We keep losing handling, dispensing and assembly cells because we have no arm of our own in the middle size. I want a floor-mounted six-axis industrial robot arm, about 300 a year. It carries 25 kg, gripper included, with the load's centre up to 100 mm beyond the tool face. Reach is 1840 mm, from the axis the base turns on to the wrist centre. It should come back to a taught point within 0.05 mm. The arm alone, without its cabinet, should weigh 186 kg, because that's what the lifting gear was ordered for.

The whole arm must swing at least 135° each way, the forearm roll 160°, the wrist tilt 100° and the tool turn 300°, each way again. I need at least 95°/s on the three main axes and 200°/s on the three wrist axes. In a power cut it must hold its load, and after a weekend unplugged it must still know where it is. If a drive runs away at full speed, something mechanical has to stop each main axis, and we must be able to repair the arm on site afterwards.

It stands indoors in dust and the odd splash, and it mustn't drip grease on the work. The foot has to sit on our 500 mm square floor plates and take M16 bolts; connections may stick out behind. Our cabinet supplies 220 V and holds the amplifiers and safety circuits. Tools follow ISO 9409-1-40-4-M6. Bring one 6 mm air line, 7 bar at most, to the wrist, and give customers somewhere on the arm to bolt a small valve block.

## Design

**What 25 kg at full stretch asks**

The load weighs 245 N. I put the tool face 165 mm from the wrist centre, so the load's centre is 265 mm out and asks 65 N m of the tilt axis J5, or 68 with the wrist's own weight. With the arm stretched level, the load hangs 1905 mm from the shoulder axis J2: 467 N m. The links bring J2 to about 1185 N m and the elbow axis J3 to about 450. Besides this steady case there are the emergency stop and the run-away.

**One open chain of links**

J2 lies 200 mm ahead of the base axis J1. The lower arm is 780 long, and the forearm line runs 160 above J3 for 845 to the wrist centre. Reach is 200 + 780 + √(845² + 160²) = 1840 mm.

One alternative is to drive J3 from the shoulder through a parallel link. That takes a 9.2 kg motor off the elbow, but saves only 9.2 × 9.81 × 0.78 = 70 N m at J2, 6% of the total. Such a link also has dead points 180° apart, and I want 185° at J3 so that the arm folds. A balancer is the other option, but by my estimate J2's reducer just holds the arm without one.

The lower arm stands on one side of shoulder and elbow. Each reducer has its own angular-contact pair, so no second cheek is needed, and the harness can pass on the open side.

**Three large drives**

J1 to J3 each have a 3 kW motor of 9.55 N m. I count on 80% efficiency.

- J1: a 23 to 77 tooth gear pair and a hollow 36.75:1 cycloidal reducer make 123:1, so 940 N m. Stretched, I estimate 225 kg m², half of it payload (25 × 2.1² = 110). The 2450 N m peak reaches 110°/s in about 0.2 s.
- J2: 161:1 gives 1230 N m; the reducer is rated 1225 against 1185 needed. At 146°/s the motor runs at 3900 rpm of its 5000.
- J3: 121:1 gives more than the reducer's 600 N m, against 450.

J1's motor stands 100 mm off the axis, which leaves the middle free for cables. The gears' teeth are hardened after hobbing and not ground, so each gear is cut with 0.1 mm of backlash. The price appears in the check.

**A wrist driven from inside the fork**

J4 to J6 use 400 W motors of 1.27 N m, toothed belts and strain wave reducers. J4 has 100:1 in all and is rated 76 N m, J5 has 120:1 and 82 N m; both need 68. J6 has 100:1 and 52 N m, enough for a load 0.2 m off its axis.

Putting the J5 and J6 motors behind the elbow would need concentric shafts through J4's 36 mm bore, where the leads and air must go. In the fork the two motors cost J3 only about 25 N m. A J6 motor on the tilting part would need power and encoder cables that follow J5 through 230°. So J6 is driven by a belt, a shaft on the J5 axis and a pair of mitre gears. These run at 9.8 m/s (30 mm pitch diameter, 6250 rpm), so they are ground spiral gears in a closed grease bath. Tilting J5 also turns J6, which the controller must cancel.

**Iron below, aluminium above**

At 300 a year, sand casting suits the hollow links: patterns are affordable and cores make closed boxes. Die-casting tools would serve too few parts, and welded boxes would need many curved plates. The castings get draft, walls mostly of 7 to 8 mm and 3 mm of machining stock.

Every casting that moves is A356 aluminium, treated to T6, apart from an iron spindle in J4. The base is ductile iron. I estimate up to 115 MPa in the ribs under its deck when the arm tilts J1's bearing with 2450 N m, more than the 60 MPa I allow cast aluminium in fatigue. The lower arm comes close to that limit, at about 55 MPa beside its bolt pockets under J1's peak torque. Both figures must be tested.

Shafts, hubs, pins and the tool flange are turned; flat plates are laser cut. Motors, reducers, belts, mitre gears, bearings and seals are bought.

A pilot centres each cycloidal reducer's carrier. A dowel in a radial slot only clocks it, so the two do not fight.

**Stops that bend before a casting breaks**

J1, J2 and J3 each have a polyurethane buffer on a steel pin in a bored socket. They meet cast blocks beyond the working range. The pins are soft S355 with a turned neck. Peak torque presses on them with 12, 22 and 13 kN (torque over stop radius); a run-away bends the neck, and the pin is replaced. At peak torque the J2 and J3 necks already pass yield at their skin; the J3 neck folds only near 16.5 kN.

**Cables that twist instead of dragging**

Power, signals and air enter a box behind the base, rise through J1 in a 48 mm plastic liner and arch freely inside the turret. They loop into the lower arm on the J2 axis and leave it on J3. At least 865 mm lies free at J1, so 155° of turn is 179° a metre, within the cable's 180. In the forearm a loose coil gives 1000 mm for J4's 180°.

A connector behind the elbow parts the wrist leads. The encoders are absolute, with a lithium cell behind a small lid in the connector plate, which can be changed without taking the plate off.

**Building and opening it**

The turret, with its J1 reducer, is lowered onto the base and bolted from below. Then come the J1 motor, the J2 drive and the lower arm. Elbow and wrist are built on the bench. The side covers close last, after the belts have run in. Belts are tightened by sliding the motors on slotted plates. Grease plugs lie on both sides of each cycloidal reducer. Four M8 bosses on the elbow take the customer's valve block.

**Check against the brief**

- Payload: the other drives hold it steadily. J2 isn't shown to: its 3% in hand rests on estimated weights and efficiency, so its moment and motor current have to be measured before release, and the forearm made lighter if they pass the ratings. The castings' fatigue strength is to be tested. At full reach the controller limits J2's acceleration, so that J1's bearing is tilted with no more than 2450 N m in service; an emergency stop gives 3600 of the 4900 it takes momentarily.
- Reach: met, 1840 mm.
- Travel: met; ±155° at J1 (135° asked), ±180° at J4 (160°), ±115° at J5 (100°), ±360° at J6 (300°).
- Speed: met; the slowest main axis does 110°/s against 95, the slowest wrist axis 240°/s against 200, with their motors at 2260 rpm of 5000 and 4800 of 6500.
- Repeatability: to be tested when approaching from one side. Missed when J1 reverses: 0.2 mm of play at 77 mm radius, divided by 36.75, is 0.14 mm at the stretched flange. The reducer's own play, commonly up to one arc minute, can add 0.58 mm (2005 × 0.00029). So the controller brings J1 to each taught point slowly and from the same side over the last 0.1°. That is 3.5 mm at the flange, against 0.14 + 0.58 = 0.72 mm for both plays; the reducer's has to be measured.
- Mass: missed. The links add up to about 53 + 62 + 29 + 31 + 22 + 6 = 203 kg. I estimate the cables and grease at another 6, which makes 209, so 23 kg must come off. The iron base is the main trade-off. It must become an A356 casting with deck ribs 2.5 times as strong (115 ÷ 2.5 = 46 MPa) and hardened washers under the J1 carrier screws; its drum wall and stop block have to be worked out for A356 too. In its present shape that takes off 38.2 − 14.3 = 23.9 kg, which leaves under 1 kg for the stronger ribs; whatever they need beyond that must come off the other castings. Until an arm weighs in at 186 kg, it may only hang from lifting gear rated for more than 209 kg. The model below still has the iron base, which holds up its release.
- Power cut: met. J2's brake holds 16 × 161 = 2580 N m against 1185, J4's holds 1.3 × 100 = 130 against 68, and the cell keeps the encoders alive: under 1 mA for a weekend of 64 hours is 64 mAh, of about 2400 in an AA lithium cell.
- Run-away: not met yet at J2, to be tested at J1 and J3. Pins, and after J3 also the thin J4 bearing, are renewed, and the pins' sockets are inspected. But J2's pin can press with up to 49 kN, and 49 × 140 = 6860 N m is more than J1's bearing takes even momentarily. A J2 pin that bends further at less force, or a stronger J1 bearing, has to be worked out before release.
- Dust, splashes and grease: lip seals, gaskets and drains are fitted; to be tested.
- Foot: met, 444 by 416 mm on the 500 mm plate, with eight 18 mm holes for M16.
- Supply: met; 220 V motors.
- Tool face: met, with the standard's four M6 threads, dowel hole, 25 mm recess and 50 mm rim. The flange itself is 81 mm wide, and tools that centre on the standard's rim would not fit over that. So its front is stepped down to 50 mm over the last 6 mm, and its screw heads lie 1 mm below the step.
- Air and valve block: the 6 mm line ends in a union under the fork, and both unions take 10 bar against 7; the air contact in the wrist connector must be ordered for 7 bar too. The valve block is met, with four M8 threads 14 mm deep, 145 by 128 mm apart.

design.py (build123d, millimetres) builds the pieces and their assembly, and ends with product, the parts list, where each made piece names the folder of its shop programs. Its other words: bodies: what moves as one, the first standing still; joins: how the copies of a body hold; joints: a tree, each at 0 in the pose drawn; couples: gears, screws, belts and cables; cables: drawn only; order: each copy with the way it comes from, and how far; show: about six seconds of the product at work; stands: false if it is held, hung or bolted down; mounted: what a wall, door or bench holds; carries: the load of its use; yearly: how many are made in a year; spec: the ratings, loads, sizes and flows of such a product; lead: screwed in along its way; drives: what moves each axis; tools: tool points with their payload; unit: two parts of one bought reducer or screw. Part 1 of 5:

FILE: design.py
import functools
import math
from dataclasses import dataclass, replace

from build123d import *


# ---- Axes: the forearm points along -x, the exposed motors along -y
J2_AHEAD, J2_HEIGHT = 200, 425
ARM_LENGTH = 780
J4_RISE = 160
FOREARM_LENGTH = 845
FLANGE_REACH = 165
RANGES = {"J1": [-155, 155], "J2": [-140, 65], "J3": [-75, 110], "J4": [-180, 180], "J5": [-115, 115], "J6": [-360, 360]}
DRAFT, SKIN_DRAFT = 1.5, 1.2  # of bosses and covers; of the large skins
TAPER = math.tan(math.radians(SKIN_DRAFT))
STOCK = 3  # machining allowance on the castings; those of A356 are treated to T6 before they are machined
LEAD_IN = 0.5  # chamfer at bores, spigots and shaft ends
PILOT_PLAY, WIDE_PILOT_PLAY, HUB_PLAY, BEARING_TIGHT, PRESS = 0.04, 0.1, 0.02, 0.01, 0.07  # on the diameter of the shaft
SEAT_TIGHT, RING_SLIP = 0.008, 0.02  # a ball bearing has one ring pressed (K7 or k6); the other slides, so that no press force crosses its balls

# ---- Metric threads: pitch, tap drill, clearance hole, head, hexagon key
THREADS = {3: (0.5, 2.5, 3.4, 5.5, 2.5), 4: (0.7, 3.3, 4.5, 7, 3), 5: (0.8, 4.2, 5.5, 8.5, 4), 6: (1, 5, 6.6, 10, 5), 8: (1.25, 6.8, 9, 13, 6), 10: (1.5, 8.5, 11, 16, 8), 12: (1.75, 10.2, 13.5, 18, 10)}
DRILL_POINT, JIG_POINT = 140, 118  # carbide drills on the machines, HSS drills in jigs
KEY_DEPTHS = {3: (1.8, 1.4), 5: (3, 2.3), 6: (3.5, 2.8)}  # DIN 6885: in the shaft, in the hub
WASHERS = {10: (10.5, 20, 2), 12: (13, 24, 2.5)}  # ISO 7089, hardened
LOCK_WASHER = (5.1, 9.2, 1.2)  # DIN 127 B, pressed flat


@dataclass(frozen=True)
class Servo:
    """An AC servo motor with brake and encoder. Its flange face is z = 0, the shaft points to +z, the plugs to +y."""

    side: float
    flange_t: float
    body: float
    length: float
    pilot: float
    pilot_h: float
    bolt_circle: float
    bolt: int
    shaft: float
    shaft_end: float
    key: int
    key_length: float
    key_at: float
    corner: tuple  # of the body's section, beside a screw
    caps: tuple  # diameter, length
    plugs: tuple  # half-width, height, from, to
    stator: tuple  # outside, bore, from, to
    brake: tuple  # outside, from, to
    bearing: tuple  # bore, outside, width


@dataclass(frozen=True)
class Cycloid:
    """A two-stage cycloidal reducer on its own angular-contact pair. The output face is z = 0, the input side +z."""

    ratio: float
    flange_d: float
    flange: tuple
    pilot: float
    case: tuple
    carrier: float
    length: float
    centre: float
    case_screws: tuple  # circle, count, thread, length
    output_screws: tuple  # circle, count, thread, length, grip, washer
    dowel: int
    face_ring: float  # bore of the O-ring on the output face


@dataclass(frozen=True)
class StrainWave:
    """A hollow strain wave unit on its own crossed roller bearing. The flange's back is z = 0, the output looks to +z."""

    ratio: int
    flange_d: float
    flange_t: float
    body: float
    depth: float
    output_z: float
    output_d: float
    input_z: float
    input_d: float
    shaft: float
    bore: float
    flange_screws: tuple  # circle, count, thread, length
    output_screws: tuple  # circle, count, thread, length, grip
    input_screws: tuple
    ring_z: float  # of the O-ring round the body


@dataclass(frozen=True)
class Pin:
    """A stop pin. Its buffer starts at z = 0, so far above the mouth of the socket as its neck is long."""

    shank: float
    socket: float
    boss: float
    neck: float
    neck_length: float

    @property
    def foot(self):
        return -self.neck_length - self.socket


BIG = Servo(130, 12, 160, 193, 110, 5, 145, 8, 22, 55, 6, 40, 31, ((64, 36), (50, 42)), ((100, 10), (86, 33)), ((26, 90, 108, 156), (9, 54, 173, 190)), (116, 70, 22, 112), (100, 118, 142), (28, 58, 14))
SMALL = Servo(60, 7, 112, 135, 50, 3, 70, 5, 14, 30, 5, 16, 19, ((30, 17), (22, 19)), ((58, 23),), ((10, 42, 34, 56), (10, 42, 113, 132)), (53, 30, 14, 74), (50, 78, 98), (15, 32, 9))
J1_GEAR = Cycloid(36.75, 250, (22, 48), 199, (8, 66), 170, 72, 71, (228, 12, 10, 45), (130, 9, 12, 45, 24), 8, 80)
J2_GEAR = Cycloid(161, 221, (27, 52), 182, (6, 74), 156, 80, 96, (202, 16, 10, 45), (124, 12, 12, 40, 20, WASHERS[12]), 8, 101)
J3_GEAR = Cycloid(121, 183, (24, 46), 151, (6, 64), 128, 70, 72, (168, 16, 8, 40), (100, 12, 10, 35, 18, WASHERS[10]), 6, 80)
J4_GEAR = StrainWave(50, 147, 11, 115, 32.5, 25, 97, -39.5, 54, 44, 36, (132, 12, 5, 20), (72, 12, 5, 16, 10), (45, 6, 4, 12, 7.5), 17)
J5_GEAR = StrainWave(80, 115, 9, 90, 27.5, 21, 76, -33.5, 42, 35, 29, (102, 12, 4, 16), (57, 12, 4, 16, 11), (35.5, 6, 3, 8, 4), 13)
J6_GEAR = StrainWave(100, 95, 8, 74, 25.5, 19, 62, -31.5, 34, 26, 21, (84, 12, 3, 14), (46, 8, 4, 12, 7), (27.5, 6, 3, 10, 6), -6)
CORD, CORD_GROOVE = 2, (2.7, 1.5)  # of the O-rings; width, depth
INPUT_GEAR, INPUT_WALL = (40, 28, 6), (56, 64)  # sleeve, sun, start; end wall; from the motor's face
PILOT_DEPTH = 4  # of the recesses that centre the cycloidal carriers
DOWEL_PLAY, DOWEL_TRAVEL = 0.05, 1  # of a dowel in its slot: across, and each way along the radius
MOTOR_WALL, MOTOR_SEAT, INPUT_SEAL, INPUT_SEAL_AT = 26, 6, (40, 62, 7), 10
SEALING_RING = (8.2, 11.5, 1)  # DIN 7603 A, under an input gear's screw

# ---- Base
FOOT_T = 22
FOOT = [(-200, -182, 20), (-55, -206, 500), (55, -206, 500), (197, -182, 20), (217, -120), (217, 120), (197, 182, 20), (55, 206, 500), (-55, 206, 500), (-200, 182, 20), (-225, 60, 400), (-225, -60, 400)]
FLOOR_HOLE, FLOOR_HOLES = 18, [(179, 149), (139, 168)]  # for M16, mirrored to each corner
FLOOR_DOWEL, FLOOR_DOWELS = 8, [(-150, 147), (152, -150)]
FOOT_PADS = (30, 208), (28, 227)  # datum pads on the sides and in front: half-length, reach
DRUM_R, DRUM_WALL, DRUM_TOP = 186, 7, 132
PEDESTAL = [(FOOT_T, (74, 201), (150, 120)), (117, (108, 151), (141, 116))]  # z, and two corners that are mirrored to each quarter
RIM_R, RIM_BORE, RIM_LOW, RIM_TOP = 207, 191, 190, 215
PROW, PROW_HALF = [(8, 209, 183, 132), (90, 210, 177, 126), (160, 207, 160, 120)], 112  # z, nose, shoulders, half-width at the drum
BLOCK_R, BLOCK_LOW, BLOCK_TOP = (203, 223), 60, 250  # the J1 stop
DECK, SEAT_D, J1_SEAT = (74, 81), 188, 88
DECK_COLLAR = (76, 86, 46)  # round the carrier's screws, ties the ribs together: inner and outer radius, lower edge
DECK_RIB = (9, 30)  # thickness, lower edge at the outer end
DRAIN, DRAIN_CIRCLE = 8, 250
J1_TUBE, J1_TUBE_CONE = (60, 52, 70, 238), (56, 7.5)  # outside, bore, from, to; the DIN 3760 lead-in for the seal's lip
J1_LINER, J1_BELL = (48, 60, 30), (11, 24, 25)  # bore, from, pressed length; height, radius and angle of the bell mouth, whose head passes through the seal
J1_OUTLET_AT = (80, 78, 34)  # angle and height of the grease outlet, and the radius at which it rises under the carrier
J1_OUTLET_STEP = 86  # from here a long-series drill goes on, one size smaller
BASE_WINDOW, BASE_CLIP_AT, BASE_CLIP_LANES, BASE_CLIP_BOSS = (60, 24, 68), (150, 0, 52), (8, -26), (-60, 60)

# ---- Connector box
NECK_X, BOX_HALF, BOX_LOW, BOX_TOP, BOX_R = 215, 120, 4, 168, 15
BOX_SLOPE, BOX_MID = 25, (301, 86)  # the connector face leans so far, about this x, z
BOX_WALL, BOX_FLANGE, BOX_DRAIN, BOX_DRAIN_X = 5, 10, 6, 234
BOX_PORT, BOX_WINDOW = (68, 26, 146), (95, 65)  # half-width, from, to; half-width, half-height
PLATE, PLATE_T = (112, 80), 6.35
SIZE_10B, SIZE_16B, SOCKET_CUT = 66, 86, 35  # lengths and width of the cut-outs for these bulkhead housings
SOCKET_BASE, SOCKET_HOLES = (27, 43, 4), (17, 32)  # length beyond the cut-out, width, thickness
SOCKET_LEVERS = (57, 22)  # width over their pivots; reach beyond the cut-out at each end
SOCKETS = [((1, -5), SIZE_16B), ((68, -5), SIZE_10B)]  # power, signal: upright and side by side, 10 between their levers
AIR_AT, AIR_THREAD = (-65, -55), (14, 1)
EARTH_ROW = [(29, 17 * k - 34) for k in range(6)]  # one point for each protective conductor
LID, LID_AT, LID_T, LID_WINDOW, LID_HOLES = (64, 102, 6), (-65, 11), 3.04, (47, 83, 3), (26.5, 46)  # the battery board comes out with this lid
BOARD, BOARD_HOLES, STANDOFF = (80, 44, 1.6), (35.5, 17.5), (4.2, 12)

# ---- Turret
SKIRT_R, SKIRT_LOW, SKIRT_EDGE, SKIRT_TOP = 188, 208, 216, (122, 262)
BARREL_R, BARREL_END, WEB_Y = 116, 134, 82
CHEEK_CENTRE, CHEEK_R = (39, 398, 322), 522  # the near face is part of a sphere
RECESS_D, J2_MOTOR_Y = 196, 14
MARK_TOP = 557  # of the block on the barrel
HOOD_TOP, HOOD_HALF, HOOD_BACK = 409, 116, 207
HOOD_WINDOW, HOOD_COLLAR = (48, 290, 389), 167
HOOD_PAD, HOOD_PAD_Z, HOOD_PITCH = (183, 148, 36), 406, 47  # x, length, width of the faced strip; its holes
SKIRT_PAD, SKIRT_PIP = (-42, 12, 231, 198), (130, 148, 242, -116)  # from x, to x, top, and reach or y
SKIRT_PAD_HOLES = [(-31, -190), (1, -190)]
TURRET_WALL, TURRET_FLOOR, TURRET_HUB_R = 8, 221, 130
EDGE_BEAM = (-72, 14)  # inside the near wall, from the barrel down to the floor: to y, depth
HOOD_BLEND = [(8, 424), (56, 373, 130), (120, 385), (60, 355)]  # x, z; the shoulder flows into the hood
J1_MOTOR_Z, J1_MOTOR_ANGLE, MOTOR_BAY = 225, 93, (-75, 81, 14)  # from x, to x, from y
MODULE, PINION_TEETH, WHEEL_TEETH = 2, 23, 77
BACKLASH = 0.1  # a gear: the pair bears 0.27 of growth, run-out and centre error after the quench, and leaves 0.14 mm at the stretched flange
J1_OFFSET = MODULE * (PINION_TEETH + WHEEL_TEETH) / 2
PINION_HUB, PINION_Z, PINION_ROOM, PINION_SUMP = 36, (6, 34, 56), (54, 165), (9, 155)  # from the motor's face: hub, teeth, end
WHEEL_SEAT, WHEEL_PILOT, WHEEL_BORE, WHEEL_Z = 172, 118, 62, (-3, 18, 24, 34)  # rim, rim's top, shoulder, end
J1_BEARING, J1_SEAL = (80, 100, 10), (60, 80, 8)
TURRET_GLAND_AT, TURRET_CLIPS_AT = (118, 120, 305), [(74, 72, 254), (-66, -4, 258)]
TURRET_DRAINS, J2_WINDOW = [(-135, -60), (134, -52), (134, 52)], (150, 28, -50, 2)  # angle, half-width, from y, to y
J2_FACE = 140  # of the carrier

# ---- Lower arm
ARM_LOW_R, ARM_TOP_R, ARM_WAIST = 101, 73, (71, 590)  # half-width, height
ARM_PARTING = 172
ARM_INNER = [(166, -115), (166, 110, 900), (150, 380, 900), (138, 620, 900), (138, 865)]  # y, z of the inner face
ARM_OUTER = [(184, 865), (268, 700, 12), (280, 480, 900), (281, 92, 40), (207, -6, 200), (183, -115)]
ARM_WALL = 7
ARM_RIB, ARM_RIB_EDGE = 17, 9  # half-width
J2_HUB_R, J3_FACE = 106, 112
ARM_POCKETS = (168, 124)  # over the bolt rings
ARM_COLLAR, ARM_FLARE = 9, (150, 10)  # a wall round each pocket closes the box; toward it the flanks thicken over this length, by so much
ARM_PORT = (28, 58, 22)  # the harness's way through each collar: half-width, height, corner
CLIP_BOSS, ARM_PLUGS_AT = 18, [(-22, 28), (-16, -22)]

# ---- Stops: a buffer on a pin that stands in a bored socket, and cast blocks that it meets beyond the range
# Each pin has a neck of mild structural steel. It bears the drive's peak torque, but bends under a run-away at full speed and reach; the pin is then renewed.
# J1: 420 J, at 24 to 34 kN over 13 mm beyond the buffer. J2: 570 J, at 35 to 49 kN over 12 mm. J3: 170 J, at 19 to 30 kN over 5 mm. Sockets and blocks bear these forces.
BUFFER, PIN_HEAD = (30, 50, 24), (33, 3)  # the buffer can give 8.5 before the head is reached
J1_PIN, J2_PIN, J3_PIN = Pin(35, 56, 62, 27, 32), Pin(35, 80, 64, 30, 32), Pin(30, 50, 64, 23, 22)
PINS, NECK_ROOT, PIN_FOOT, BENDING_ROOM = (J1_PIN, J2_PIN, J3_PIN), 4, 38, 50  # radius; length under the screw's head; round the J1 pin's neck
J1_STOP, J2_STOP, J3_STOP = (199, 243), (140, 181), (120, 12)  # x, z; radius, angle
J2_LUG = [(-33, 34, 22), (52, 34, 20), (72, -46), (-62, -46)]  # round the J2 pin's socket: backward and down from its axis
J1_STOPS_AT, OVERRUN = 167, 3  # J2 and J3 meet their blocks so far beyond their ranges
J2_BLOCKS, J3_BLOCKS, BLOCK_BLEND = (90, 148), (58, 134), 26  # from and to radius
J2_BLOCK_WIDTHS, J3_BLOCK_WIDTHS = [(74, 38), (58, 26)], [(52, 26)] * 2  # at root and tip, for each end of the range
J3_NECK_WAY = (100, 4, 8)  # the J3 blocks are cut back to this radius where the pin's neck passes, to so far along the buffer; corner
J2_BLOCK_Y, J2_NOSE = (137, 141, 144, 192), (135, 2)  # nose, its end, face, root; the nose's radius clears the J1 motor, and its flanks lean back from a bending pin

# ---- Zeros: at J1 to J4 a pin goes through reamed holes in both links, at J5 and J6 a two-pin gauge spans the joint
ZERO_PIN, WRIST_PIN = 8, 4
J1_ZERO, J2_ZERO, J3_ZERO, J4_ZERO = (-16, 203), (-17, 123), (110, 210), (70, 150)  # x, z; radius, angle
J5_ZERO, J6_ZERO = (40, 62), (72, 122)  # along the axis, on each side of the joint

# ---- Elbow housing and rear cover
NOSE_R, NOSE_X = 78, -109
ELBOW_FRONT, ELBOW_BACK, ELBOW_TOP, ELBOW_WALL = -79, 89, 126, 7
BULGE_R, BULGE_X = 86, 8
WING_X, WING_BACK = 75, 100
WING = [(-190, 83, 20), (-40, 113, 100), (90, 72, 50), (90, -72, 50), (-40, -102, 100), (-182, -82, 20), (-189, -10, 300)]  # y, z
J3_BARREL_R, J3_BARREL_END, J3_BLOCK, J3_MOTOR_Y = 100, 105, 68, -20
TOP_BOSS, TOP_BOSSES = 130, [(x, y) for x in (-69, 76) for y in (-64, 64)]
REAR_COVER_X, COVER_WALL, GASKET, GASKET_T = 135, 4, 1, 1.2
J4_SEAT, J4_MOTOR_X = 64.5, 83
J4_BEARING, J4_SEAL = (100, 125, 13), (100, 130, 12)
SPINDLE_BORE, SPINDLE_FLANGE = 88, (148, 16)
J4_TUBE = (34, 32, 28, 80)  # outside, pressed end, bore, free length
TOWER, TOWER_X, TOWER_WALL = (28, 58), 178, 7  # carries the wrist connector: half-width, half-height
WRIST_GLAND_X, WRIST_GLAND, WRIST_GLAND_FLANGE, WRIST_GLAND_PITCH = 130, (38, 20), (98, 40, 5), 84  # the seat of its flange; the body's diameter and length
COIL_R, COIL_TURNS, COIL_X = 32, 4, (20, -490)  # the wrist leads' slack in the forearm
ELBOW_CLIP_AT, WING_CLIP_AT = (J3_BLOCK, -8, -124), (88, 50)

# ---- Belt drives: 5 mm round-tooth belts, 9 wide
BELT_PITCH, BELT_WIDTH, BELT_BACK, BELT_LAND = 5, 9, 1.17, 0.57
SMALL_TEETH, J4_TEETH, J5_TEETH = 24, 48, 36
BELT_TEETH = {"J4": 90, "J5": 78, "J6": 98}
GROOVE, GROOVE_DEPTH, PULLEY_FACE = 3.4, 2.2, 11
PULLEY_AT, BELT_AT = 8, 23  # from the motor's face
MOTOR_PLATE = [(-32, 51, 8), (-13, 51, 8), (31, 31, 8), (51, 8, 8)]
J4_PLATE = [(-38, 51, 8), (18, 51, 8), (39, 37, 8), (51, 8, 8)]  # shuts the motor's window over its whole travel
MOTOR_PLATE_T, PLATE_SLOTS, SLOT_TRAVEL = 6.35, [(-22, 43), (-22, -43), (40, 0)], 1.5
LEAD_ROOM = 8.5  # beside the plugs of the wrist motors, which go through their windows with the leads on

# ---- Forearm tube: z runs forward from its root
TUBE_ROOT, TUBE_LENGTH, TUBE_END_R, TUBE_SPIGOT = -110, 394, 62, (80, 5)
TUBE_SKIN = [(NOSE_R, 36, 40), (61, 104, 300), (47, 335, 110), (TUBE_END_R, 378)]  # radius, z
TUBE_ROOM = [(54, 40), (53, 104), (40, 335), (35, 378)]
ROOT_POCKETS, END_POCKETS = (6, 30, 61.5, 52, 33, 95), (4, 45, 47.5, 46, 378, 62)  # count, first angle, floor, width, z of the screw seat, length
POCKET_CORNER = 7.5

# ---- Fork, side covers and tilt body
FORK_BACK = FOREARM_LENGTH + TUBE_ROOT - TUBE_LENGTH
FORK_GAP, FORK_SIDE, FORK_HALF, FORK_NOSE, FORK_CORNER = 51, 84, 66, -78, 54
BRIDGE_X, BRIDGE_HALF, CHEEK_BOSS = 80, 55, (124, 2.5)
CHEEK_PAD = (-29, 10, 55, 69, 69)  # x and y limits, top
FORK_SECTIONS = [(328, 59, 59, 57), (296, 65, 59, 51), (250, 84.5, 64, 40), (205, 87, 66.5, 19), (140, 87, 67, 5)]  # x, half-width, half-height, corner
FORK_FLANK = [(FORK_NOSE, 0, 0), (FORK_NOSE + 1.5, FORK_HALF, FORK_CORNER), (158, FORK_HALF, 150), (246, 34, 22)]  # x, z of the side faces
COVER_ROWS = [(-82, 97, 112, -58, -38), (-28, 99, 116, -58, 12), (27, 100, 117, -56, 34), (82, 100, 117, -50, 40), (137, 99, 116, -37, 39), (192, 94, 110, -22, 29), (248, 85, 91, -12, 14)]  # x, y of band and crown, z of the crown's creases
COVER_SPOTS = [(x, way * z) for x, z in ((-57, 39), (64, 59), (140, 59), (226, 30)) for way in (1, -1)]
J5_SEAT, J5_MOTOR_Y, J6_MOTOR_Y = 68, 79, -68
TILT_R, TILT_HALF, TILT_NOSE, TILT_FLAT, TILT_RING, TILT_ROOM = 59, 49, 88, 53, 54, 70
TILT_CROSS_BORE = 40  # passes the driven mitre gear
TILT_DATUM = 40  # bored with the bearing's seat, so that the reducer's seat can be centred on it
J5_BEARING, BEVEL_BEARING = (60, 78, 10), (15, 32, 9)
CARTRIDGE_D, CARTRIDGE_FLANGE, CARTRIDGE_NOSE = 80, (104, 8), 28
J5_SEAL, BEVEL_SEAL, SEAL_GAP, SEAL_CONE = (60, 75, 8), (20, 35, 7), 0.5, (3, 0.8)  # from each seal to its bearing; length and depth of the lead-in for a lip
END_CAP, END_CAP_Y, STUB_SPIGOT = (68, 8), 30, 8
CAP_OVERSIZE = 0.3  # of its rubber coat over the bore, as DIN 3760 has it for seals
# Ground spiral mitre gears in a bath of fluid grease: 9.8 m/s at the pitch line when J6 runs at full speed
MITRE_MODULE, MITRE_TEETH, MITRE_FACE, MITRE_SPIRAL, MITRE_PLAY = 1.5, 20, 6, 35, 0.06
MITRE_BORE, MITRE_FRONT, MITRE_BACK, MITRE_HUB, MITRE_KEY_AT = 10, 13, 30, 24, 22.5
MITRE_LEAD = 165  # the driving gear screws into mesh along this lead
MITRE_SHIM, MITRE_WASHER = (10, 16, 0.5), (4.3, 14, 1)  # DIN 988, chosen at assembly from 0.1 to 1 to set each gear's mesh
COLLAR_D, MITRE_KEY, PULLEY_WASHER = 19, (3, 12), (5.3, 20, 1.5)
GUARD, GUARD_X, GUARD_T, GUARD_SUNK, GUARD_PITCH = (90, 116, 25), 102, 1.52, 3.5, 104  # shuts the hand hole under the J6 belt: length, height, corner
FORK_AIR_AT = (252, 0, -62)
GROMMET_T, GROMMET_GAP, GROMMET_CIRCLE, GROMMET_GRIP = 4, 3.2, 40, 0.4  # free, squeezed
FLANGE_D, FLANGE_T, HUB_BORE = 81, 20, 58
TOOL_CIRCLE, TOOL_RIM, TOOL_RECESS, TOOL_DOWEL = 40, (50, 6), (25, 6), 6  # ISO 9409-1-40-4-M6, with three more threads between the standard's four
BASE_EARTH_AT, TURRET_EARTH_AT, ARM_EARTH_AT, ELBOW_EARTH_AT, FORK_EARTH_AT = 41, (100, -47, 223), -25, (-2, -200, 70), (224, 8)  # studs for the protective earth
LUG_T = 1

# ---- Harness: screened robot cables, rated for a twist of 180 degrees a metre each way
LARGE_LEAD, SMALL_LEAD, ENCODER_LEAD, AIR_LINE, EARTH_LEAD = 13, 8, 6.5, 6, 3.5
BUNDLE = {  # beyond the turret these lie round the J3 power cable
    "J4 power": SMALL_LEAD, "J3 encoder": ENCODER_LEAD, "J4 encoder": ENCODER_LEAD, "elbow earth": EARTH_LEAD, "lower arm earth": EARTH_LEAD,
    "J5 power": SMALL_LEAD, "J5 encoder": ENCODER_LEAD, "air": AIR_LINE, "forearm earth": EARTH_LEAD, "J6 encoder": ENCODER_LEAD, "J6 power": SMALL_LEAD,
}
WRIST_LEADS = ["J5 power", "J5 encoder", "air", "forearm earth", "J6 encoder", "J6 power"]
BUNDLE_R, WRIST_BUNDLE_R, GLAND_R = 11, 8, 16  # of the ring of leads: in a clip, in the J4 tube, in the gland
LEAD_ENTRY = 4  # into the tapered body of a motor's plug
GLAND, GLAND_FLANGE, GLAND_PITCH = 50, (82, 58, 6), 68
CLIP_D, BASE_CLIP_D, SMALL_CLIP_D, CLIP_HOLE, CLIP_BAND, CLIP_T = 30, 26, 22, 24, 15, 1.8

ADD, CUT, KEEP = Mode.ADD, Mode.SUBTRACT, Mode.INTERSECT


def about_x(y=0, z=0):
    return Plane((0, y, z), x_dir=(0, 1, 0), z_dir=(1, 0, 0))


def about_y(x=0, z=0):
    return Plane((x, 0, z), x_dir=(1, 0, 0), z_dir=(0, 1, 0))


def about_z(x=0, y=0):
    return Plane((x, y, 0), x_dir=(1, 0, 0), z_dir=(0, 0, 1))


def flipped(plane):
    return Plane(plane.origin, x_dir=plane.x_dir, z_dir=-plane.z_dir)


def standing(origin, way):
    """A plane that looks along way, its y upright."""
    return Plane(origin, x_dir=Vector(0, 0, 1).cross(Vector(way)), z_dir=way)


def round_axis(axis, angle):
    """On a cross axis: z points outward at this angle from upright toward the back, y along the axis."""
    cos, sin = polar(1, angle)
    return Plane(axis.origin, x_dir=(cos, 0, -sin), z_dir=(sin, 0, cos))


def polar(r, angle):
    return r * math.cos(math.radians(angle)), r * math.sin(math.radians(angle))


def round_from_top(r, angle):
    """x and z of a place at this angle from upright toward the back."""
    return polar(r, angle)[::-1]


def packed(names, r):
    """Places for these leads side by side on a ring."""
    sizes = [BUNDLE[name] for name in names]
    return {name: polar(r, 360 * (sum(sizes[:k]) + sizes[k] / 2) / sum(sizes)) for k, name in enumerate(names)}


def ring(d, count, start=0):
    """Places on a bolt circle."""
    return [polar(d / 2, start + 360 * k / count) for k in range(count)]


def mirrored(spots):
    """Each place in all four quadrants."""
    return [(su * u, sv * v) for u, v in spots for su in (1, -1) for sv in (1, -1)]


def both_sides(half):
    """A whole outline from its half above the u axis."""
    return [*half, *[(u, -v, *r) for u, v, *r in reversed(half) if v]]


def oblong(u0, u1, v0, v1, r=0):
    return [(u0, v0, r), (u1, v0, r), (u1, v1, r), (u0, v1, r)]


def centred(length, width, r):
    return oblong(-length / 2, length / 2, -width / 2, width / 2, r)


def corners(points):
    """For each corner (u, v) or (u, v, radius): its arc's start, middle, end and radius (+ turns left). Arcs shrink to fit their sides."""
    at = [Vector(*p[:2]) for p in points]
    sides = [q - p for p, q in zip(at, at[1:] + at[:1])]
    halves = [math.radians((-sides[k - 1]).get_angle(sides[k])) / 2 for k in range(len(at))]
    runs = [(p[2] if len(p) > 2 else 0) / math.tan(half) for p, half in zip(points, halves)]
    fits = [min(1, 0.98 * side.length / max(a + b, 1e-9)) for side, a, b in zip(sides, runs, runs[1:] + runs[:1])]
    out = []
    for k, (p, half) in enumerate(zip(at, halves)):
        a, b, run = -sides[k - 1].normalized(), sides[k].normalized(), runs[k] * min(fits[k - 1], fits[k])
        r = run * math.tan(half) if run > 1e-6 else 0
        out.append((p + a * run, p + (a + b).normalized() * (r / math.sin(half) - r) if r else p, p + b * run, math.copysign(r, b.cross(a).Z)))
    return out


def inset(points, by):
    """The outline moved inward."""
    way = math.copysign(1, sum(p[0] * q[1] - q[0] * p[1] for p, q in zip(points, points[1:] + points[:1])))
    out = []
    for before, (u, v, *r), after in zip(points[-1:] + points[:-1], points, points[1:] + points[:1]):
        a, b = Vector(u - before[0], v - before[1]).normalized(), Vector(after[0] - u, after[1] - v).normalized()
        shift = Vector(-a.Y - b.Y, a.X + b.X) * (way * by / (1 + a.dot(b)))
        out.append((u + shift.X, v + shift.Y, max(r[0] - math.copysign(1, way * a.cross(b).Z) * by, 1) if r and r[0] else 0))
    return out


def outline(points, on=Plane.XY):
    """A closed sketch through corners (u, v) or (u, v, radius)."""
    arcs = corners(list(points))
    with BuildSketch(on) as sketch:
        with BuildLine():
            for (start, middle, end, r), following in zip(arcs, arcs[1:] + arcs[:1]):
                if r:
                    ThreePointArc(start, middle, end)
                if (following[0] - end).length > 1e-6:
                    Line(end, following[0])
        make_face()
    return sketch.sketch


def along_x(points, x0, x1, mode=ADD):
    """Extrudes an outline of (y, z)."""
    extrude(outline(points, Plane.YZ.offset(x0)), x1 - x0, dir=(1, 0, 0), mode=mode)


def along_y(points, y0, y1, mode=ADD):
    """Extrudes an outline of (x, z)."""
    extrude(outline(points, Plane.XZ.offset(-y0)), y1 - y0, dir=(0, 1, 0), mode=mode)


def along_z(points, z0, z1, mode=ADD, on=Plane.XY):
    extrude(outline(points, on.offset(z0)), z1 - z0, dir=on.z_dir, mode=mode)


def drafted(points, on, z0, z1, angle=DRAFT, mode=ADD):
    """Extrudes an outline from z0, narrowing toward z1."""
    slim = inset(points, abs(z1 - z0) * math.tan(math.radians(angle)))
    loft([outline(points, on.offset(z0)), outline(slim, on.offset(z1))], ruled=True, mode=mode)


def parted(points, on, z0, z1, mode=ADD):
    """Extrudes an outline both ways from a parting plane, narrowing toward each end."""
    loft([outline(inset(points, abs(z) * TAPER), on.offset(z)) for z in (z0, 0, z1)], ruled=True, mode=mode)


def turned(profile, on=Plane.XY, mode=ADD):
    """Revolves an outline of (radius, z) about the plane's normal."""
    revolve(outline(profile, Plane(on.origin, x_dir=on.x_dir, z_dir=-on.y_dir)), Axis(on.origin, on.z_dir), mode=mode)


def disc(d, z0, z1, on=Plane.XY, mode=ADD, spots=((0, 0),)):
    with Locations(*[on.location * Pos(u, v, (z0 + z1) / 2) for u, v in spots]):
        Cylinder(d / 2, abs(z1 - z0), mode=mode)


@dataclass(frozen=True)
class Round:
    """A turned shape from z = start: steps (diameter, up to z) outside and inside, with a lead-in on every edge."""

    start: float
    outside: tuple
    inside: tuple = ()
    lip: int = -1  # the outside step that carries a seal's lip, and starts with a cone for it

    @property
    def end(self):
        return self.outside[-1][1]

    def contour(self, way):
        """Corners (radius, z) of the outside (+1) or the inside (-1)."""
        steps = self.outside if way > 0 else self.inside or ((0, self.end),)
        radii, z, points = [-way * math.inf, *[d / 2 for d, _ in steps], -way * math.inf], self.start, []
        for k, (before, r, after, (_, to)) in enumerate(zip(radii, radii[1:], radii[2:], steps)):
            first, last = (LEAD_IN if step > 1.5 * LEAD_IN else max(step, 0) for step in (way * (r - other) if r else 0 for other in (before, after)))
            run, first = SEAL_CONE if way > 0 and k == self.lip else (first, first)
            points += [(r - way * first, z), (r, z + run), (r, to - last), (r - way * last, to)]
            z = to
        return [p for k, p in enumerate(points) if k == 0 or math.dist(p, points[k - 1]) > 1e-6]

    def turn(self):
        turned(self.contour(1) + self.contour(-1)[::-1])


@dataclass(frozen=True)
class Bore:
    """A machined stepped bore: (diameter, depth) below a face that looks outward, and (diameter, depth, fit) where it centres something."""

    face: Plane
    steps: tuple

    def cut(self):
        profile, top = [(0, STOCK + 1)], 0
        for k, (d, depth, *fit) in enumerate(self.steps):
            lead = LEAD_IN if fit else 0
            profile += [(d / 2 + lead, STOCK + 1)] * (k == 0) + [(d / 2 + lead, -top), (d / 2, -top - lead)] * bool(lead) + [(d / 2, -top)] * (k > 0 and not lead) + [(d / 2, -depth)]
            top = depth
        turned([*profile, (0, -top)], self.face, CUT)


@dataclass(frozen=True)
class Holes:
    """Holes into a face that looks outward: drilled, tapped (with a pitch) or reamed."""

    face: Plane
    spots: list
    d: float
    depth: float
    pitch: float = 0
    reamed: bool = False
    through: bool = False
    flat: bool = False
    point: float = DRILL_POINT
    run_out: float = 3  # pitches of drilled hole under a thread

    @property
    def drill(self):
        if self.pitch:
            return THREADS[self.d][1] if self.d in THREADS and THREADS[self.d][0] == self.pitch else self.d - self.pitch
        return self.d - 0.2 * self.reamed

    @property
    def drill_depth(self):
        return self.depth if self.through else self.depth + math.ceil(self.run_out * self.pitch) + 2 * self.reamed

    def cut(self):
        point = 0 if self.flat or self.through else self.drill / 2 / math.tan(math.radians(self.point / 2))
        full = self.drill_depth if self.reamed and self.point == JIG_POINT else self.depth  # a jig's reamer runs to the drill's point
        tail = [(self.drill / 2, -full), (self.drill / 2, -self.drill_depth)] if self.drill_depth > full else []
        with BuildPart() as hole:
            turned([(0, 0), (self.d / 2, 0), (self.d / 2, -full), *tail, (0, -self.drill_depth - point)])
        with Locations(*self.places()):
            add(hole.part, mode=CUT)

    def places(self, z=0):
        return [self.face.location * Pos(u, v, z) for u, v in self.spots]

    def seen_from(self, place):
        return replace(self, face=Plane(place.inverse() * self.face.location))

    def threads(self):
        return [{"male": False, "d": self.d, "pitch": self.pitch, "from": list(a.position), "to": list(b.position)} for a, b in zip(self.places(), self.places(-self.depth))]


@dataclass(frozen=True)
class Slot:
    """A milled slot with round ends and a lead-in, along the x of a face that looks outward."""

    face: Plane
    width: float
    length: float
    depth: float

    def cut(self):
        with BuildSketch(flipped(self.face)) as slot:
            SlotOverall(self.length, self.width)
        extrude(slot.sketch, self.depth, mode=CUT)
        with BuildSketch(flipped(self.face)) as mouth:
            SlotOverall(self.length + 2 * LEAD_IN, self.width + 2 * LEAD_IN)
        extrude(mouth.sketch, LEAD_IN, taper=45, mode=CUT)


def in_jig(*sets):
    return [replace(holes, point=JIG_POINT) for holes in sets]


def tapped(face, spots, d, depth, through=False):
    return Holes(face, spots, d, depth, THREADS[d][0], through=through)


def reamed(face, spot, d, depth, through=False):
    return Holes(face, [spot], d, depth, reamed=True, through=through)


@dataclass(frozen=True)
class Screws:
    """Socket cap screws across a joint. Its face looks toward the heads, which bear a grip above it, or on washers there."""

    face: Plane
    spots: list
    d: int
    length: float
    grip: float
    washer: tuple = (0, 0, 0)

    def places(self):
        return [place * Pos(0, 0, self.washer[2]) for place in self.washer_places()]

    def washer_places(self):
        return [self.face.location * Pos(u, v, self.grip) for u, v in self.spots]

    def clearance(self):
        return Holes(self.face.offset(self.grip), self.spots, THREADS[self.d][2], self.grip, through=True)

    def seats(self, depth):
        """Counterbores or spot faces under the heads."""
        return Holes(self.face.offset(self.grip + depth), self.spots, max(math.ceil(THREADS[self.d][3] + 1), self.washer[1] + 2), depth, flat=True)

    def tapped(self, through=0):
        return tapped(self.face, self.spots, self.d, through or math.ceil(self.length - self.grip - self.washer[2] + 1.5 * THREADS[self.d][0]), bool(through))

    def seen_from(self, place):
        return replace(self, face=Plane(place.inverse() * self.face.location))


def machine(features):
    for feature in features:
        feature.cut()


def gap_angle(teeth, module, r, backlash):
    """Half the angle of an involute tooth gap at this radius."""
    pitch = module * teeth / 2
    base = pitch * math.cos(math.radians(20))
    unwound = lambda at: math.tan(math.acos(base / at)) - math.acos(base / at)
    return math.degrees((math.pi * module / 2 + backlash) / (2 * pitch) - unwound(pitch) + unwound(max(r, base)))


def spur_teeth(teeth, z0, z1):
    """Cuts the gaps of a spur gear, leaving a tooth on +x."""
    root, tip = MODULE * (teeth / 2 - 1.25), MODULE * (teeth / 2 + 1.1)
    low = root + 0.3 * MODULE
    flank = [polar(r, gap_angle(teeth, MODULE, r, BACKLASH)) for r in (low + (tip - low) * k / 5 for k in range(6))]
    foot = (root, flank[0][1] - 0.2 * MODULE)
    with BuildSketch(Plane.XY.offset(z0)) as gaps:
        with BuildSketch(mode=Mode.PRIVATE) as gap:
            with BuildLine():
                Spline(*flank)
                Polyline((root, 0), foot, flank[0])
                Line(flank[-1], (tip + 1, 0))
                mirror(about=Plane.XZ)
            make_face()
        with PolarLocations(0, teeth, 180 / teeth):
            add(gap.sketch)
    extrude(gaps.sketch, z1 - z0, dir=(0, 0, 1), mode=CUT)


def keyway(bore, key, z0, z1):
    """DIN 6885 keyway in a hub, toward +x."""
    along_z(oblong(0, bore / 2 + KEY_DEPTHS[key][1], -key / 2, key / 2), z0, z1, CUT)


def key_place(shaft, key, at):
    return Plane((shaft / 2 - KEY_DEPTHS[key][0], 0, at), x_dir=(0, 0, 1), z_dir=(1, 0, 0))


def key_seat(shaft, key, length, at):
    """DIN 6885 closed keyway in a shaft, toward +x."""
    with BuildSketch(key_place(shaft, key, at)) as seat:
        SlotOverall(length, key)
    extrude(seat.sketch, key, mode=CUT)


def hexagon(across, z0, z1, mode=ADD):
    along_z(ring(across / math.cos(math.radians(30)), 6), z0, z1, mode)


def pitch_radius(teeth):
    return teeth * BELT_PITCH / (2 * math.pi)


def belt_centres(axis, teeth):
    """The distance at which the axis's belt is taut between a motor's pulley and one of so many teeth."""
    gap, run = pitch_radius(teeth) - pitch_radius(SMALL_TEETH), BELT_PITCH * (BELT_TEETH[axis] - (teeth + SMALL_TEETH) / 2) / 2
    return (run + math.sqrt(run * run - 2 * gap * gap)) / 2


# ---- Where the links and units lie
SHOULDER = Pos(-J2_AHEAD, 0, J2_HEIGHT)  # origin of the lower arm
ELBOW = SHOULDER * Pos(0, 0, ARM_LENGTH + J4_RISE)  # origin of the elbow housing and its cover, on the J4 axis
WRIST = ELBOW * Pos(-FOREARM_LENGTH, 0, 0)  # origin of the fork, its covers and the tilt body
J2_AXIS, J3_AXIS = about_y(-J2_AHEAD, J2_HEIGHT), about_y(0, -J4_RISE)  # in the turret; in the elbow housing
FORWARD, NEAR = standing((0, 0, 0), (-1, 0, 0)), standing((0, 0, 0), (0, -1, 0))
BOX_FACE = Plane((BOX_MID[0], 0, BOX_MID[1]), x_dir=(0, 1, 0), z_dir=(polar(1, BOX_SLOPE)[0], 0, polar(1, BOX_SLOPE)[1]))

J1_UNIT = Pos(0, 0, J1_SEAT)
J2_UNIT = flipped(J2_AXIS.offset(J2_FACE)).location
J3_UNIT = ELBOW * flipped(J3_AXIS.offset(J3_FACE)).location
J4_UNIT = ELBOW * FORWARD.offset(-J4_SEAT).location
J5_UNIT = WRIST * NEAR.offset(-J5_SEAT).location
J6_UNIT = WRIST * FORWARD.offset(TILT_NOSE).location
J1_MOTOR_AT = polar(J1_OFFSET, J1_MOTOR_ANGLE)
J1_MOTOR = Plane((*J1_MOTOR_AT, J1_MOTOR_Z), x_dir=(-1, 0, 0), z_dir=(0, 0, -1)).location
J2_MOTOR = J2_AXIS.offset(J2_MOTOR_Y).location
J3_MOTOR = ELBOW * standing((0, J3_MOTOR_Y, -J4_RISE), (0, 1, 0)).location
J4_MOTOR = ELBOW * standing((J4_MOTOR_X, -belt_centres("J4", J4_TEETH), 0), (1, 0, 0)).location
J5_MOTOR = WRIST * standing((belt_centres("J5", J5_TEETH), J5_MOTOR_Y, 0), (0, 1, 0)).location
J6_MOTOR = WRIST * standing((belt_centres("J6", SMALL_TEETH), J6_MOTOR_Y, 0), (0, -1, 0)).location
BIG_MOTORS, SMALL_MOTORS = [J1_MOTOR, J2_MOTOR, J3_MOTOR], [J4_MOTOR, J5_MOTOR, J6_MOTOR]
MOTOR_PLATES = [J4_MOTOR, J5_MOTOR * Rot(0, 0, 180), J6_MOTOR]
WHEEL = Pos(0, 0, WHEEL_SEAT) * Rot(0, 0, J1_MOTOR_ANGLE)
PINION = J1_MOTOR * Rot(0, 0, 180 / PINION_TEETH - J1_MOTOR_ANGLE)  # a gap looks at the wheel
SPINDLE = J4_UNIT * Pos(0, 0, J4_GEAR.output_z)
SPINDLE_LENGTH = J4_SEAT - J4_GEAR.output_z - TUBE_ROOT + 1 + SPINDLE_FLANGE[1]
TUBE = ELBOW * FORWARD.offset(-TUBE_ROOT).location
J4_PULLEY, J5_PULLEY = (unit * Pos(0, 0, gear.input_z) * Rot(180, 0, 0) for unit, gear in ((J4_UNIT, J4_GEAR), (J5_UNIT, J5_GEAR)))
BEVEL = WRIST * NEAR.location  # cartridge, shaft and driving mitre gear, from the wrist centre
STUB = WRIST * FORWARD.location  # stub, driven mitre gear, hub and flange, from the wrist centre
STUB_GEAR = STUB * Rot(0, 0, 180 / MITRE_TEETH)  # a tooth meets a gap
HUB_FACE, FLANGE_SEAT = TILT_NOSE + J6_GEAR.output_z, FLANGE_REACH - FLANGE_T
MITRE_COLLAR = MITRE_BACK + MITRE_SHIM[2]
BEVEL_SEATS = (TILT_HALF - BEVEL_BEARING[2], -J6_MOTOR_Y + PULLEY_AT - BEVEL_BEARING[2])  # where its two bearings start
PANEL = BOX_FACE.offset(GASKET).location  # inner face of the connector plate
LID_PLACE = PANEL * Pos(*LID_AT, PLATE_T + GASKET)
BOARD_PLACE = LID_PLACE * Pos(0, 0, LID_T - STANDOFF[1]) * Rot(0, 0, -90) * Rot(0, 180, 0)
SOCKET_PLACES = [*[PANEL * Pos(*at, PLATE_T) * Rot(0, 0, 90) for at, _ in SOCKETS], ELBOW * about_x().offset(TOWER_X).location * Rot(0, 0, 90)]  # power, signal, wrist
STOPS = [
    about_x(0, J1_STOP[1]).offset(J1_STOP[0]).location,
    SHOULDER * about_y(*round_from_top(*J2_STOP)).offset(BARREL_END + 2).location,
    ELBOW * Pos(0, 0, -J4_RISE) * about_y(*round_from_top(*J3_STOP)).offset(J3_BARREL_END + J3_PIN.neck_length).location,
]
TURRET_GLAND = about_y(*TURRET_GLAND_AT[::2]).offset(TURRET_GLAND_AT[1]).location
AIR_PORTS = [PANEL * Pos(*AIR_AT, PLATE_T), WRIST * Pos(FORK_AIR_AT) * Rot(180, 0, 0)]
ARM_FLOORS = (J2_FACE + J2_GEAR.output_screws[4], J3_FACE + J3_GEAR.output_screws[4])
UNDER_DECK = Plane(BASE_CLIP_AT, x_dir=(0, 1, 0), z_dir=(0, 0, -1)).location
CLIPS = {  # the main bundle; the J1 and J2 cables together; those of J1, of J2, and of J3 and J4
    "Cable clip-1": UNDER_DECK * Pos(BASE_CLIP_LANES[0], 0),
    "Cable clip-2": SHOULDER * about_y().offset(ARM_FLOORS[0] + CLIP_BOSS).location,
    "Cable clip-3": SHOULDER * about_y(0, ARM_LENGTH).offset(ARM_FLOORS[1] + CLIP_BOSS).location,
    "Cable clip-4": ELBOW * Pos(WING_BACK + STOCK, WING[2][0], WING_CLIP_AT[1]) * Rot(0, 0, SKIN_DRAFT) * Plane((WING_CLIP_AT[0] - WING_BACK - STOCK, 0, 0), x_dir=(0, 0, -1), z_dir=(0, 1, 0)).location,
    "Base cable clip-1": UNDER_DECK * Pos(BASE_CLIP_LANES[1], 0) * Rot(0, 0, 180),
    "Small cable clip-1": Pos(TURRET_CLIPS_AT[0]),
    "Small cable clip-2": Pos(TURRET_CLIPS_AT[1]) * Rot(0, 0, 65),
    "Small cable clip-3": ELBOW * Plane(ELBOW_CLIP_AT, x_dir=(0, 0, -1), z_dir=(1, 0, 0)).location,
}
PLATE_STUDS = [PANEL * Pos(spot) * Rot(180, 0, 0) * Rot(0, 0, -40) for spot in EARTH_ROW]  # the lug points along y
EARTH_STUDS = {
    "turret": Pos(TURRET_EARTH_AT) * Rot(0, 0, 35),
    "elbow": ELBOW * about_x(*ELBOW_EARTH_AT[:2]).offset(ELBOW_EARTH_AT[2]).location * Rot(0, 0, -30),
    "forearm": WRIST * about_y(*FORK_EARTH_AT).offset(FORK_SIDE).location * Rot(0, 0, 20),
    "lower arm": CLIPS["Cable clip-2"] * Pos(ARM_EARTH_AT, 0),
    "base": CLIPS["Cable clip-1"] * Pos(BASE_EARTH_AT, 0),
}
WRIST_GLAND_PLACE = ELBOW * flipped(about_x().offset(WRIST_GLAND_X)).location
GROMMET = WRIST * about_x().offset(FORK_BACK - TUBE_SPIGOT[1] - (GROMMET_GAP + GROMMET_T) / 2).location


# ---- Screwed joints: class 12.9, and all but the earth screws set with a threadlocker that also seals their threads
def screw_ring(place, z, way, circle, count, *screw):
    """A ring of screws on the face z of a unit, their heads on that side of it."""
    face = Plane(place * Pos(0, 0, z))
    return Screws(face if way > 0 else flipped(face), ring(circle, count, 180 / count), *screw)


def case_screws(gear, place=Location()):
    return screw_ring(place, gear.flange[1], -1, *gear.case_screws, gear.flange[1] - gear.flange[0])

def carrier_screws(gear, place=Location()):
    return screw_ring(place, 0, -1, *gear.output_screws)


def carrier_dowel(gear, place=Location()):
    """The carrier's hole, into which the dowel is pressed."""
    return Holes(flipped(Plane(place)), [(gear.output_screws[0] / 2, 0)], gear.dowel, 1.25 * gear.dowel, reamed=True)


def dowel_slot(dowel):
    """The mating piece takes a dowel in a radial slot: the pilot alone centres the joint, and the dowel only clocks it."""
    width = dowel.d + DOWEL_PLAY
    return Slot(flipped(Plane(dowel.places()[0])), width, width + 2 * DOWEL_TRAVEL, dowel.depth)


def flange_screws(gear, place=Location(), way=-1):
    return screw_ring(place, gear.flange_t if way < 0 else 0, way, *gear.flange_screws, gear.flange_t)


def output_screws(gear, place=Location()):
    return screw_ring(place, gear.output_z, 1, *gear.output_screws)


def input_screws(gear, place=Location()):
    return screw_ring(place, gear.input_z, -1, *gear.input_screws)


def motor_screws(motor, place=Location()):
    return screw_ring(place, 0, -1, motor.bolt_circle, 4, motor.bolt, 25 if motor is BIG else 12, motor.flange_t)


def plate_screws(place):
    return Screws(Plane(place), PLATE_SLOTS, 5, 14, MOTOR_PLATE_T)


def pocket_spots(pockets, circle, spread):
    return [polar(circle / 2, pockets[1] + 360 * k / pockets[0] + way * spread) for k in range(pockets[0]) for way in (1, -1)]


def cover_screws(way):
    return Screws(Plane(WRIST * standing((0, way * FORK_SIDE, 0), (0, way, 0)).location), [(-way * x, z) for x, z in COVER_SPOTS], 4, 14, 7)


def stop_screw(place, pin):
    return Screws(Plane(place).offset(pin.foot), [(0, 0)], 8, 50, PIN_FOOT)


def stop_socket(place, pin):
    """The socket carries the pin's load; the screw only keeps the pin in it."""
    return [Bore(Plane(place).offset(-pin.neck_length), ((pin.shank, pin.socket, "H7"),)), replace(stop_screw(place, pin).tapped(), run_out=1.6, point=JIG_POINT)]


def clip_screw(place):
    return Screws(Plane(place), [(CLIP_HOLE, 0)], 6, 12, CLIP_T)


def socket_screws(place, length):
    return Screws(Plane(place), mirrored([((length + SOCKET_HOLES[0]) / 2, SOCKET_HOLES[1] / 2)]), 4, 10, SOCKET_BASE[2])


def earth_screw(place, length):
    """One lug under a spring washer, on bare metal."""
    return Screws(Plane(place), [(0, 0)], 5, length, LUG_T, LOCK_WASHER)


def end_screw(place, z, d, length, grip):
    return Screws(Plane(place * Pos(0, 0, z)), [(0, 0)], d, length, grip)


BOX_SCREWS = Screws(about_x().offset(NECK_X - GASKET), [(y, z) for y in (-85, 85) for z in (46, 122)], 6, 20, BOX_FLANGE + GASKET)
PANEL_SCREWS = Screws(BOX_FACE, [*[(u, v) for u in (-104, 104) for v in (-66, 0, 66)], *mirrored([(35, 72.5)])], 5, 16, PLATE_T + GASKET)
SOCKET_SCREWS = [socket_screws(place, length) for place, length in zip(SOCKET_PLACES, (*[length for _, length in SOCKETS], SIZE_10B))]
GLAND_SCREWS = Screws(Plane(TURRET_GLAND), ring(GLAND_PITCH, 2, 90), 5, 16, GLAND_FLANGE[2])
WRIST_GLAND_SCREWS = Screws(Plane(WRIST_GLAND_PLACE), ring(WRIST_GLAND_PITCH, 2, 90), 5, 16, WRIST_GLAND_FLANGE[2])
EARTH_SCREWS, BONDING_SCREWS = [earth_screw(place, 8) for place in PLATE_STUDS], [earth_screw(place, 10) for place in EARTH_STUDS.values()]
TURRET_EARTH, ELBOW_EARTH, FORK_EARTH, ARM_EARTH, BASE_EARTH = (screw.seen_from(link).tapped() for screw, link in zip(BONDING_SCREWS, (Location(), ELBOW, WRIST, SHOULDER, Location())))
LID_SCREWS = Screws(Plane(LID_PLACE).offset(-GASKET), mirrored([LID_HOLES]), 4, 10, LID_T + GASKET)
BOARD_SCREWS = Screws(Plane(BOARD_PLACE), mirrored([BOARD_HOLES]), 3, 6, BOARD[2])
WHEEL_SCREWS = screw_ring(WHEEL, 0, 1, 102, 6, 6, 20, 11)
REAR_SCREWS = Screws(Plane(ELBOW * about_x().offset(WING_BACK).location), [(-176, 72), (-170, -72), (-45, 99), (-45, -90), (68, 60), (68, -60)], 5, 20, 11)
ROOT_SCREWS = Screws(Plane(SPINDLE * Pos(0, 0, SPINDLE_LENGTH)), pocket_spots(ROOT_POCKETS, 136, 8), 6, 30, ROOT_POCKETS[4] - SPINDLE_FLANGE[1] - 1)
FORK_SCREWS = Screws(flipped(Plane(TUBE * Pos(0, 0, TUBE_LENGTH))), pocket_spots(END_POCKETS, 109, 9), 6, 25, TUBE_LENGTH - END_POCKETS[4])
ROOT_DOWEL = Holes(ROOT_SCREWS.face, [(66, 0)], 6, 8, reamed=True)
FORK_DOWEL = Holes(FORK_SCREWS.face, [(51, 0)], 6, 8, reamed=True)
CARTRIDGE_SCREWS = screw_ring(BEVEL, -J6_MOTOR_Y, 1, 92, 4, 5, 16, CARTRIDGE_FLANGE[1])
GUARD_PLACE = WRIST * Pos(GUARD_X, 0, 0) * NEAR.offset(FORK_SIDE - GUARD_SUNK).location
GUARD_SCREWS = Screws(Plane(GUARD_PLACE), ring(GUARD_PITCH, 2, 90), 4, 8, GUARD_T)
FLANGE_SCREWS = screw_ring(STUB, FLANGE_SEAT, 1, 69, 8, 4, 16, 9)  # their heads lie below the step behind the tool's rim
FLANGE_DOWEL = Holes(FLANGE_SCREWS.face, [(34.5, 0)], 4, 6, reamed=True)
PINION_SCREW = end_screw(J1_MOTOR, BIG.shaft_end, 8, 20, PINION_Z[2] + 3 - BIG.shaft_end)
INPUT_SCREWS = [end_screw(place, BIG.shaft_end, 8, 25, INPUT_WALL[1] + SEALING_RING[2] - BIG.shaft_end) for place in (J2_MOTOR, J3_MOTOR)]
MITRE_SCREWS = [end_screw(place * Rot(180, 0, 0), -MITRE_FRONT - 0.5, 4, 10, MITRE_WASHER[2] + 0.5) for place in (BEVEL, STUB)]
PULLEY_SCREW = end_screw(BEVEL, SMALL.shaft_end - J6_MOTOR_Y - 0.5, 5, 12, PULLEY_WASHER[2] + 0.5)


def other_half(dowel):
    return replace(dowel, face=flipped(dowel.face), spots=[(u, -v) for u, v in dowel.spots])


def plug_hole(face, spot, depth):
    """A grease port, M10 x 1, drilled on into the gear chamber."""
    return [Holes(face, [spot], 10, 10, 1), Holes(face, [spot], 5, depth, through=True)]


# Each cycloidal reducer lies between its ports, on the motor's side and behind the carrier; J2 has two on the motor's side
J1_INLET = plug_hole(about_z().offset(J1_MOTOR_Z), (62, -46), 32)
J1_OUTLET_FACE = standing((*polar(DRUM_R + 4, J1_OUTLET_AT[0]), J1_OUTLET_AT[1]), (*polar(1, J1_OUTLET_AT[0]), 0))
J1_OUTLET = [
    Holes(J1_OUTLET_FACE, [(0, 0)], 10, 10, 1),
    Holes(J1_OUTLET_FACE, [(0, 0)], 9, J1_OUTLET_STEP),
    Holes(J1_OUTLET_FACE.offset(-J1_OUTLET_STEP), [(0, 0)], 8, DRUM_R + 3 - J1_OUTLET_AT[2] - J1_OUTLET_STEP),
    Holes(about_z().offset(J1_SEAT), [polar(J1_OUTLET_AT[2], J1_OUTLET_AT[0])], 4, J1_SEAT - J1_OUTLET_AT[1]),
]
J2_PLUGS = [plug_hole(round_axis(J2_AXIS, angle).offset(BARREL_R + 4), (0, y), 41) for angle, y in ((0, 50), (236, 52))]
J3_PLUG = Holes(round_axis(J3_AXIS, 180).offset(J3_BLOCK), [(0, 18)], 10, 14, 1, through=True)
ARM_PLUGS = [plug_hole(about_y(0, z).offset(floor), spot, gear.output_screws[4]) for z, floor, spot, gear in zip((0, ARM_LENGTH), ARM_FLOORS, ARM_PLUGS_AT, (J2_GEAR, J3_GEAR))]
TILT_PLUGS = [plug_hole(round_axis(about_y(), angle).offset(TILT_R - STOCK), (0, 0), TILT_R - STOCK - TILT_ROOM / 2 + 1) for angle in (90, 180)]  # filler and drain of the mitre gears' bath


# ---- Castings: the skin, the rooms that cores leave in it, and what is machined
def hollowed(skin, rooms):
    with BuildPart() as casting:
        add(skin)
        for room in rooms:
            add(room, mode=CUT)
    return casting.part


def creases(part):
    """The edges at which two faces meet at an angle."""
    normals = {}
    for face in part.faces():
        for edge in face.edges():
            normals.setdefault(edge, []).append(face.normal_at(edge @ 0.5))
    return [edge for edge, pair in normals.items() if pair[0].get_angle(pair[-1]) > 30]


def spot_face(hole):
    """Takes the stock off the boss round a hole."""
    return Holes(hole.face.offset(STOCK), hole.spots, 18, STOCK, flat=True)


def faced(face, half=300):
    """Takes the stock off a whole side."""
    along_z(oblong(-half, half, -half, half), 0, 10, CUT, face)


def drum_side(wall=0):
    """Radius and z, up the drum and its flare."""
    return [(DRUM_R - wall, DRUM_TOP, 120), (RIM_R - wall, RIM_LOW)]


def pedestal_plan(side, end, wall=0):
    return inset(both_sides([(-end[0], end[1]), (-side[0], side[1]), side, end]), wall)


def pedestal(wall=0):
    loft([outline(pedestal_plan(side, end, wall), Plane.XY.offset(z)) for z, side, end in PEDESTAL], ruled=True)


def prow_body(wall=0):
    with BuildPart() as prow:
        for z, nose, shoulder, half in PROW:
            front, back = (wall - shoulder, PROW_HALF - wall), (-120, half + 4 - wall)
            with BuildSketch(Plane.XY.offset(z)) as plan:
                with BuildLine():
                    arc = ThreePointArc(front, (wall - nose, 0), (front[0], -front[1]))
                    Polyline(front, back, (back[0], -back[1]), arc @ 1)
                make_face()
                fillet(plan.vertices().group_by(Axis.X)[0], 10 - wall)
        loft()
    return prow.part


def j1_block():
    """Its flanks lie along the buffer when they meet."""
    cos, sin = polar(1, 180 - J1_STOPS_AT)
    half = lambda r: (r * sin - BUFFER[1] / 2) / cos
    inner, outer = BLOCK_R
    with BuildPart() as block:
        along_z(both_sides([(-outer, half(outer), 2), (-inner, half(inner)), (5 - DRUM_R, half(inner))]), BLOCK_LOW, BLOCK_TOP)
        along_y([(-outer, BLOCK_TOP), (-outer, RIM_LOW), (1 - PROW[0][1], BLOCK_LOW), (0, BLOCK_LOW), (0, RIM_TOP), (-inner, RIM_TOP), (-inner, BLOCK_TOP)], -40, 40, KEEP)
    return block.part


@functools.cache
def base_skin():
    (side, side_reach), (front, front_reach) = FOOT_PADS
    with BuildPart() as skin:
        turned([(0, 5), (DRUM_R, 5), *drum_side(), (RIM_R, RIM_TOP, 2), (0, RIM_TOP)])
        along_y(oblong(-240, -RIM_BORE - DRUM_WALL - 0.5, PROW[-1][0] - 5, 240), -30, 30, CUT)
        pedestal()
        add([prow_body(), j1_block()])
        along_z(oblong(J1_ZERO[0] - 22, J1_ZERO[0] + 30, -RIM_R - 3, -RIM_BORE, 3), RIM_LOW + 5, RIM_TOP + 1)  # pad of the J1 zero
        disc(22, -20, 0, J1_OUTLET_FACE)
        for plan in (FOOT, oblong(-side, side, -side_reach, side_reach), oblong(-front_reach, 0, -front, front)):
            drafted(plan, Plane.XY, FOOT_T, -STOCK)
        along_x([(-BOX_HALF + 0.5, 4), (BOX_HALF - 0.5, 4), (BOX_HALF, BOX_TOP, BOX_R), (-BOX_HALF, BOX_TOP, BOX_R)], 120, NECK_X - GASKET + STOCK)
    return skin.part


def prow_room(z0, z1):
    """The hollow of the prow on each side of the web under the stop block."""
    with BuildPart() as room:
        add(prow_body(DRUM_WALL + 1))
        along_z(oblong(-240, -140, -PROW_HALF + 12, PROW_HALF - 12), z0, z1, KEEP)
        along_z(oblong(-240, -140, -6, 6), z0, z1, CUT)
    return room.part
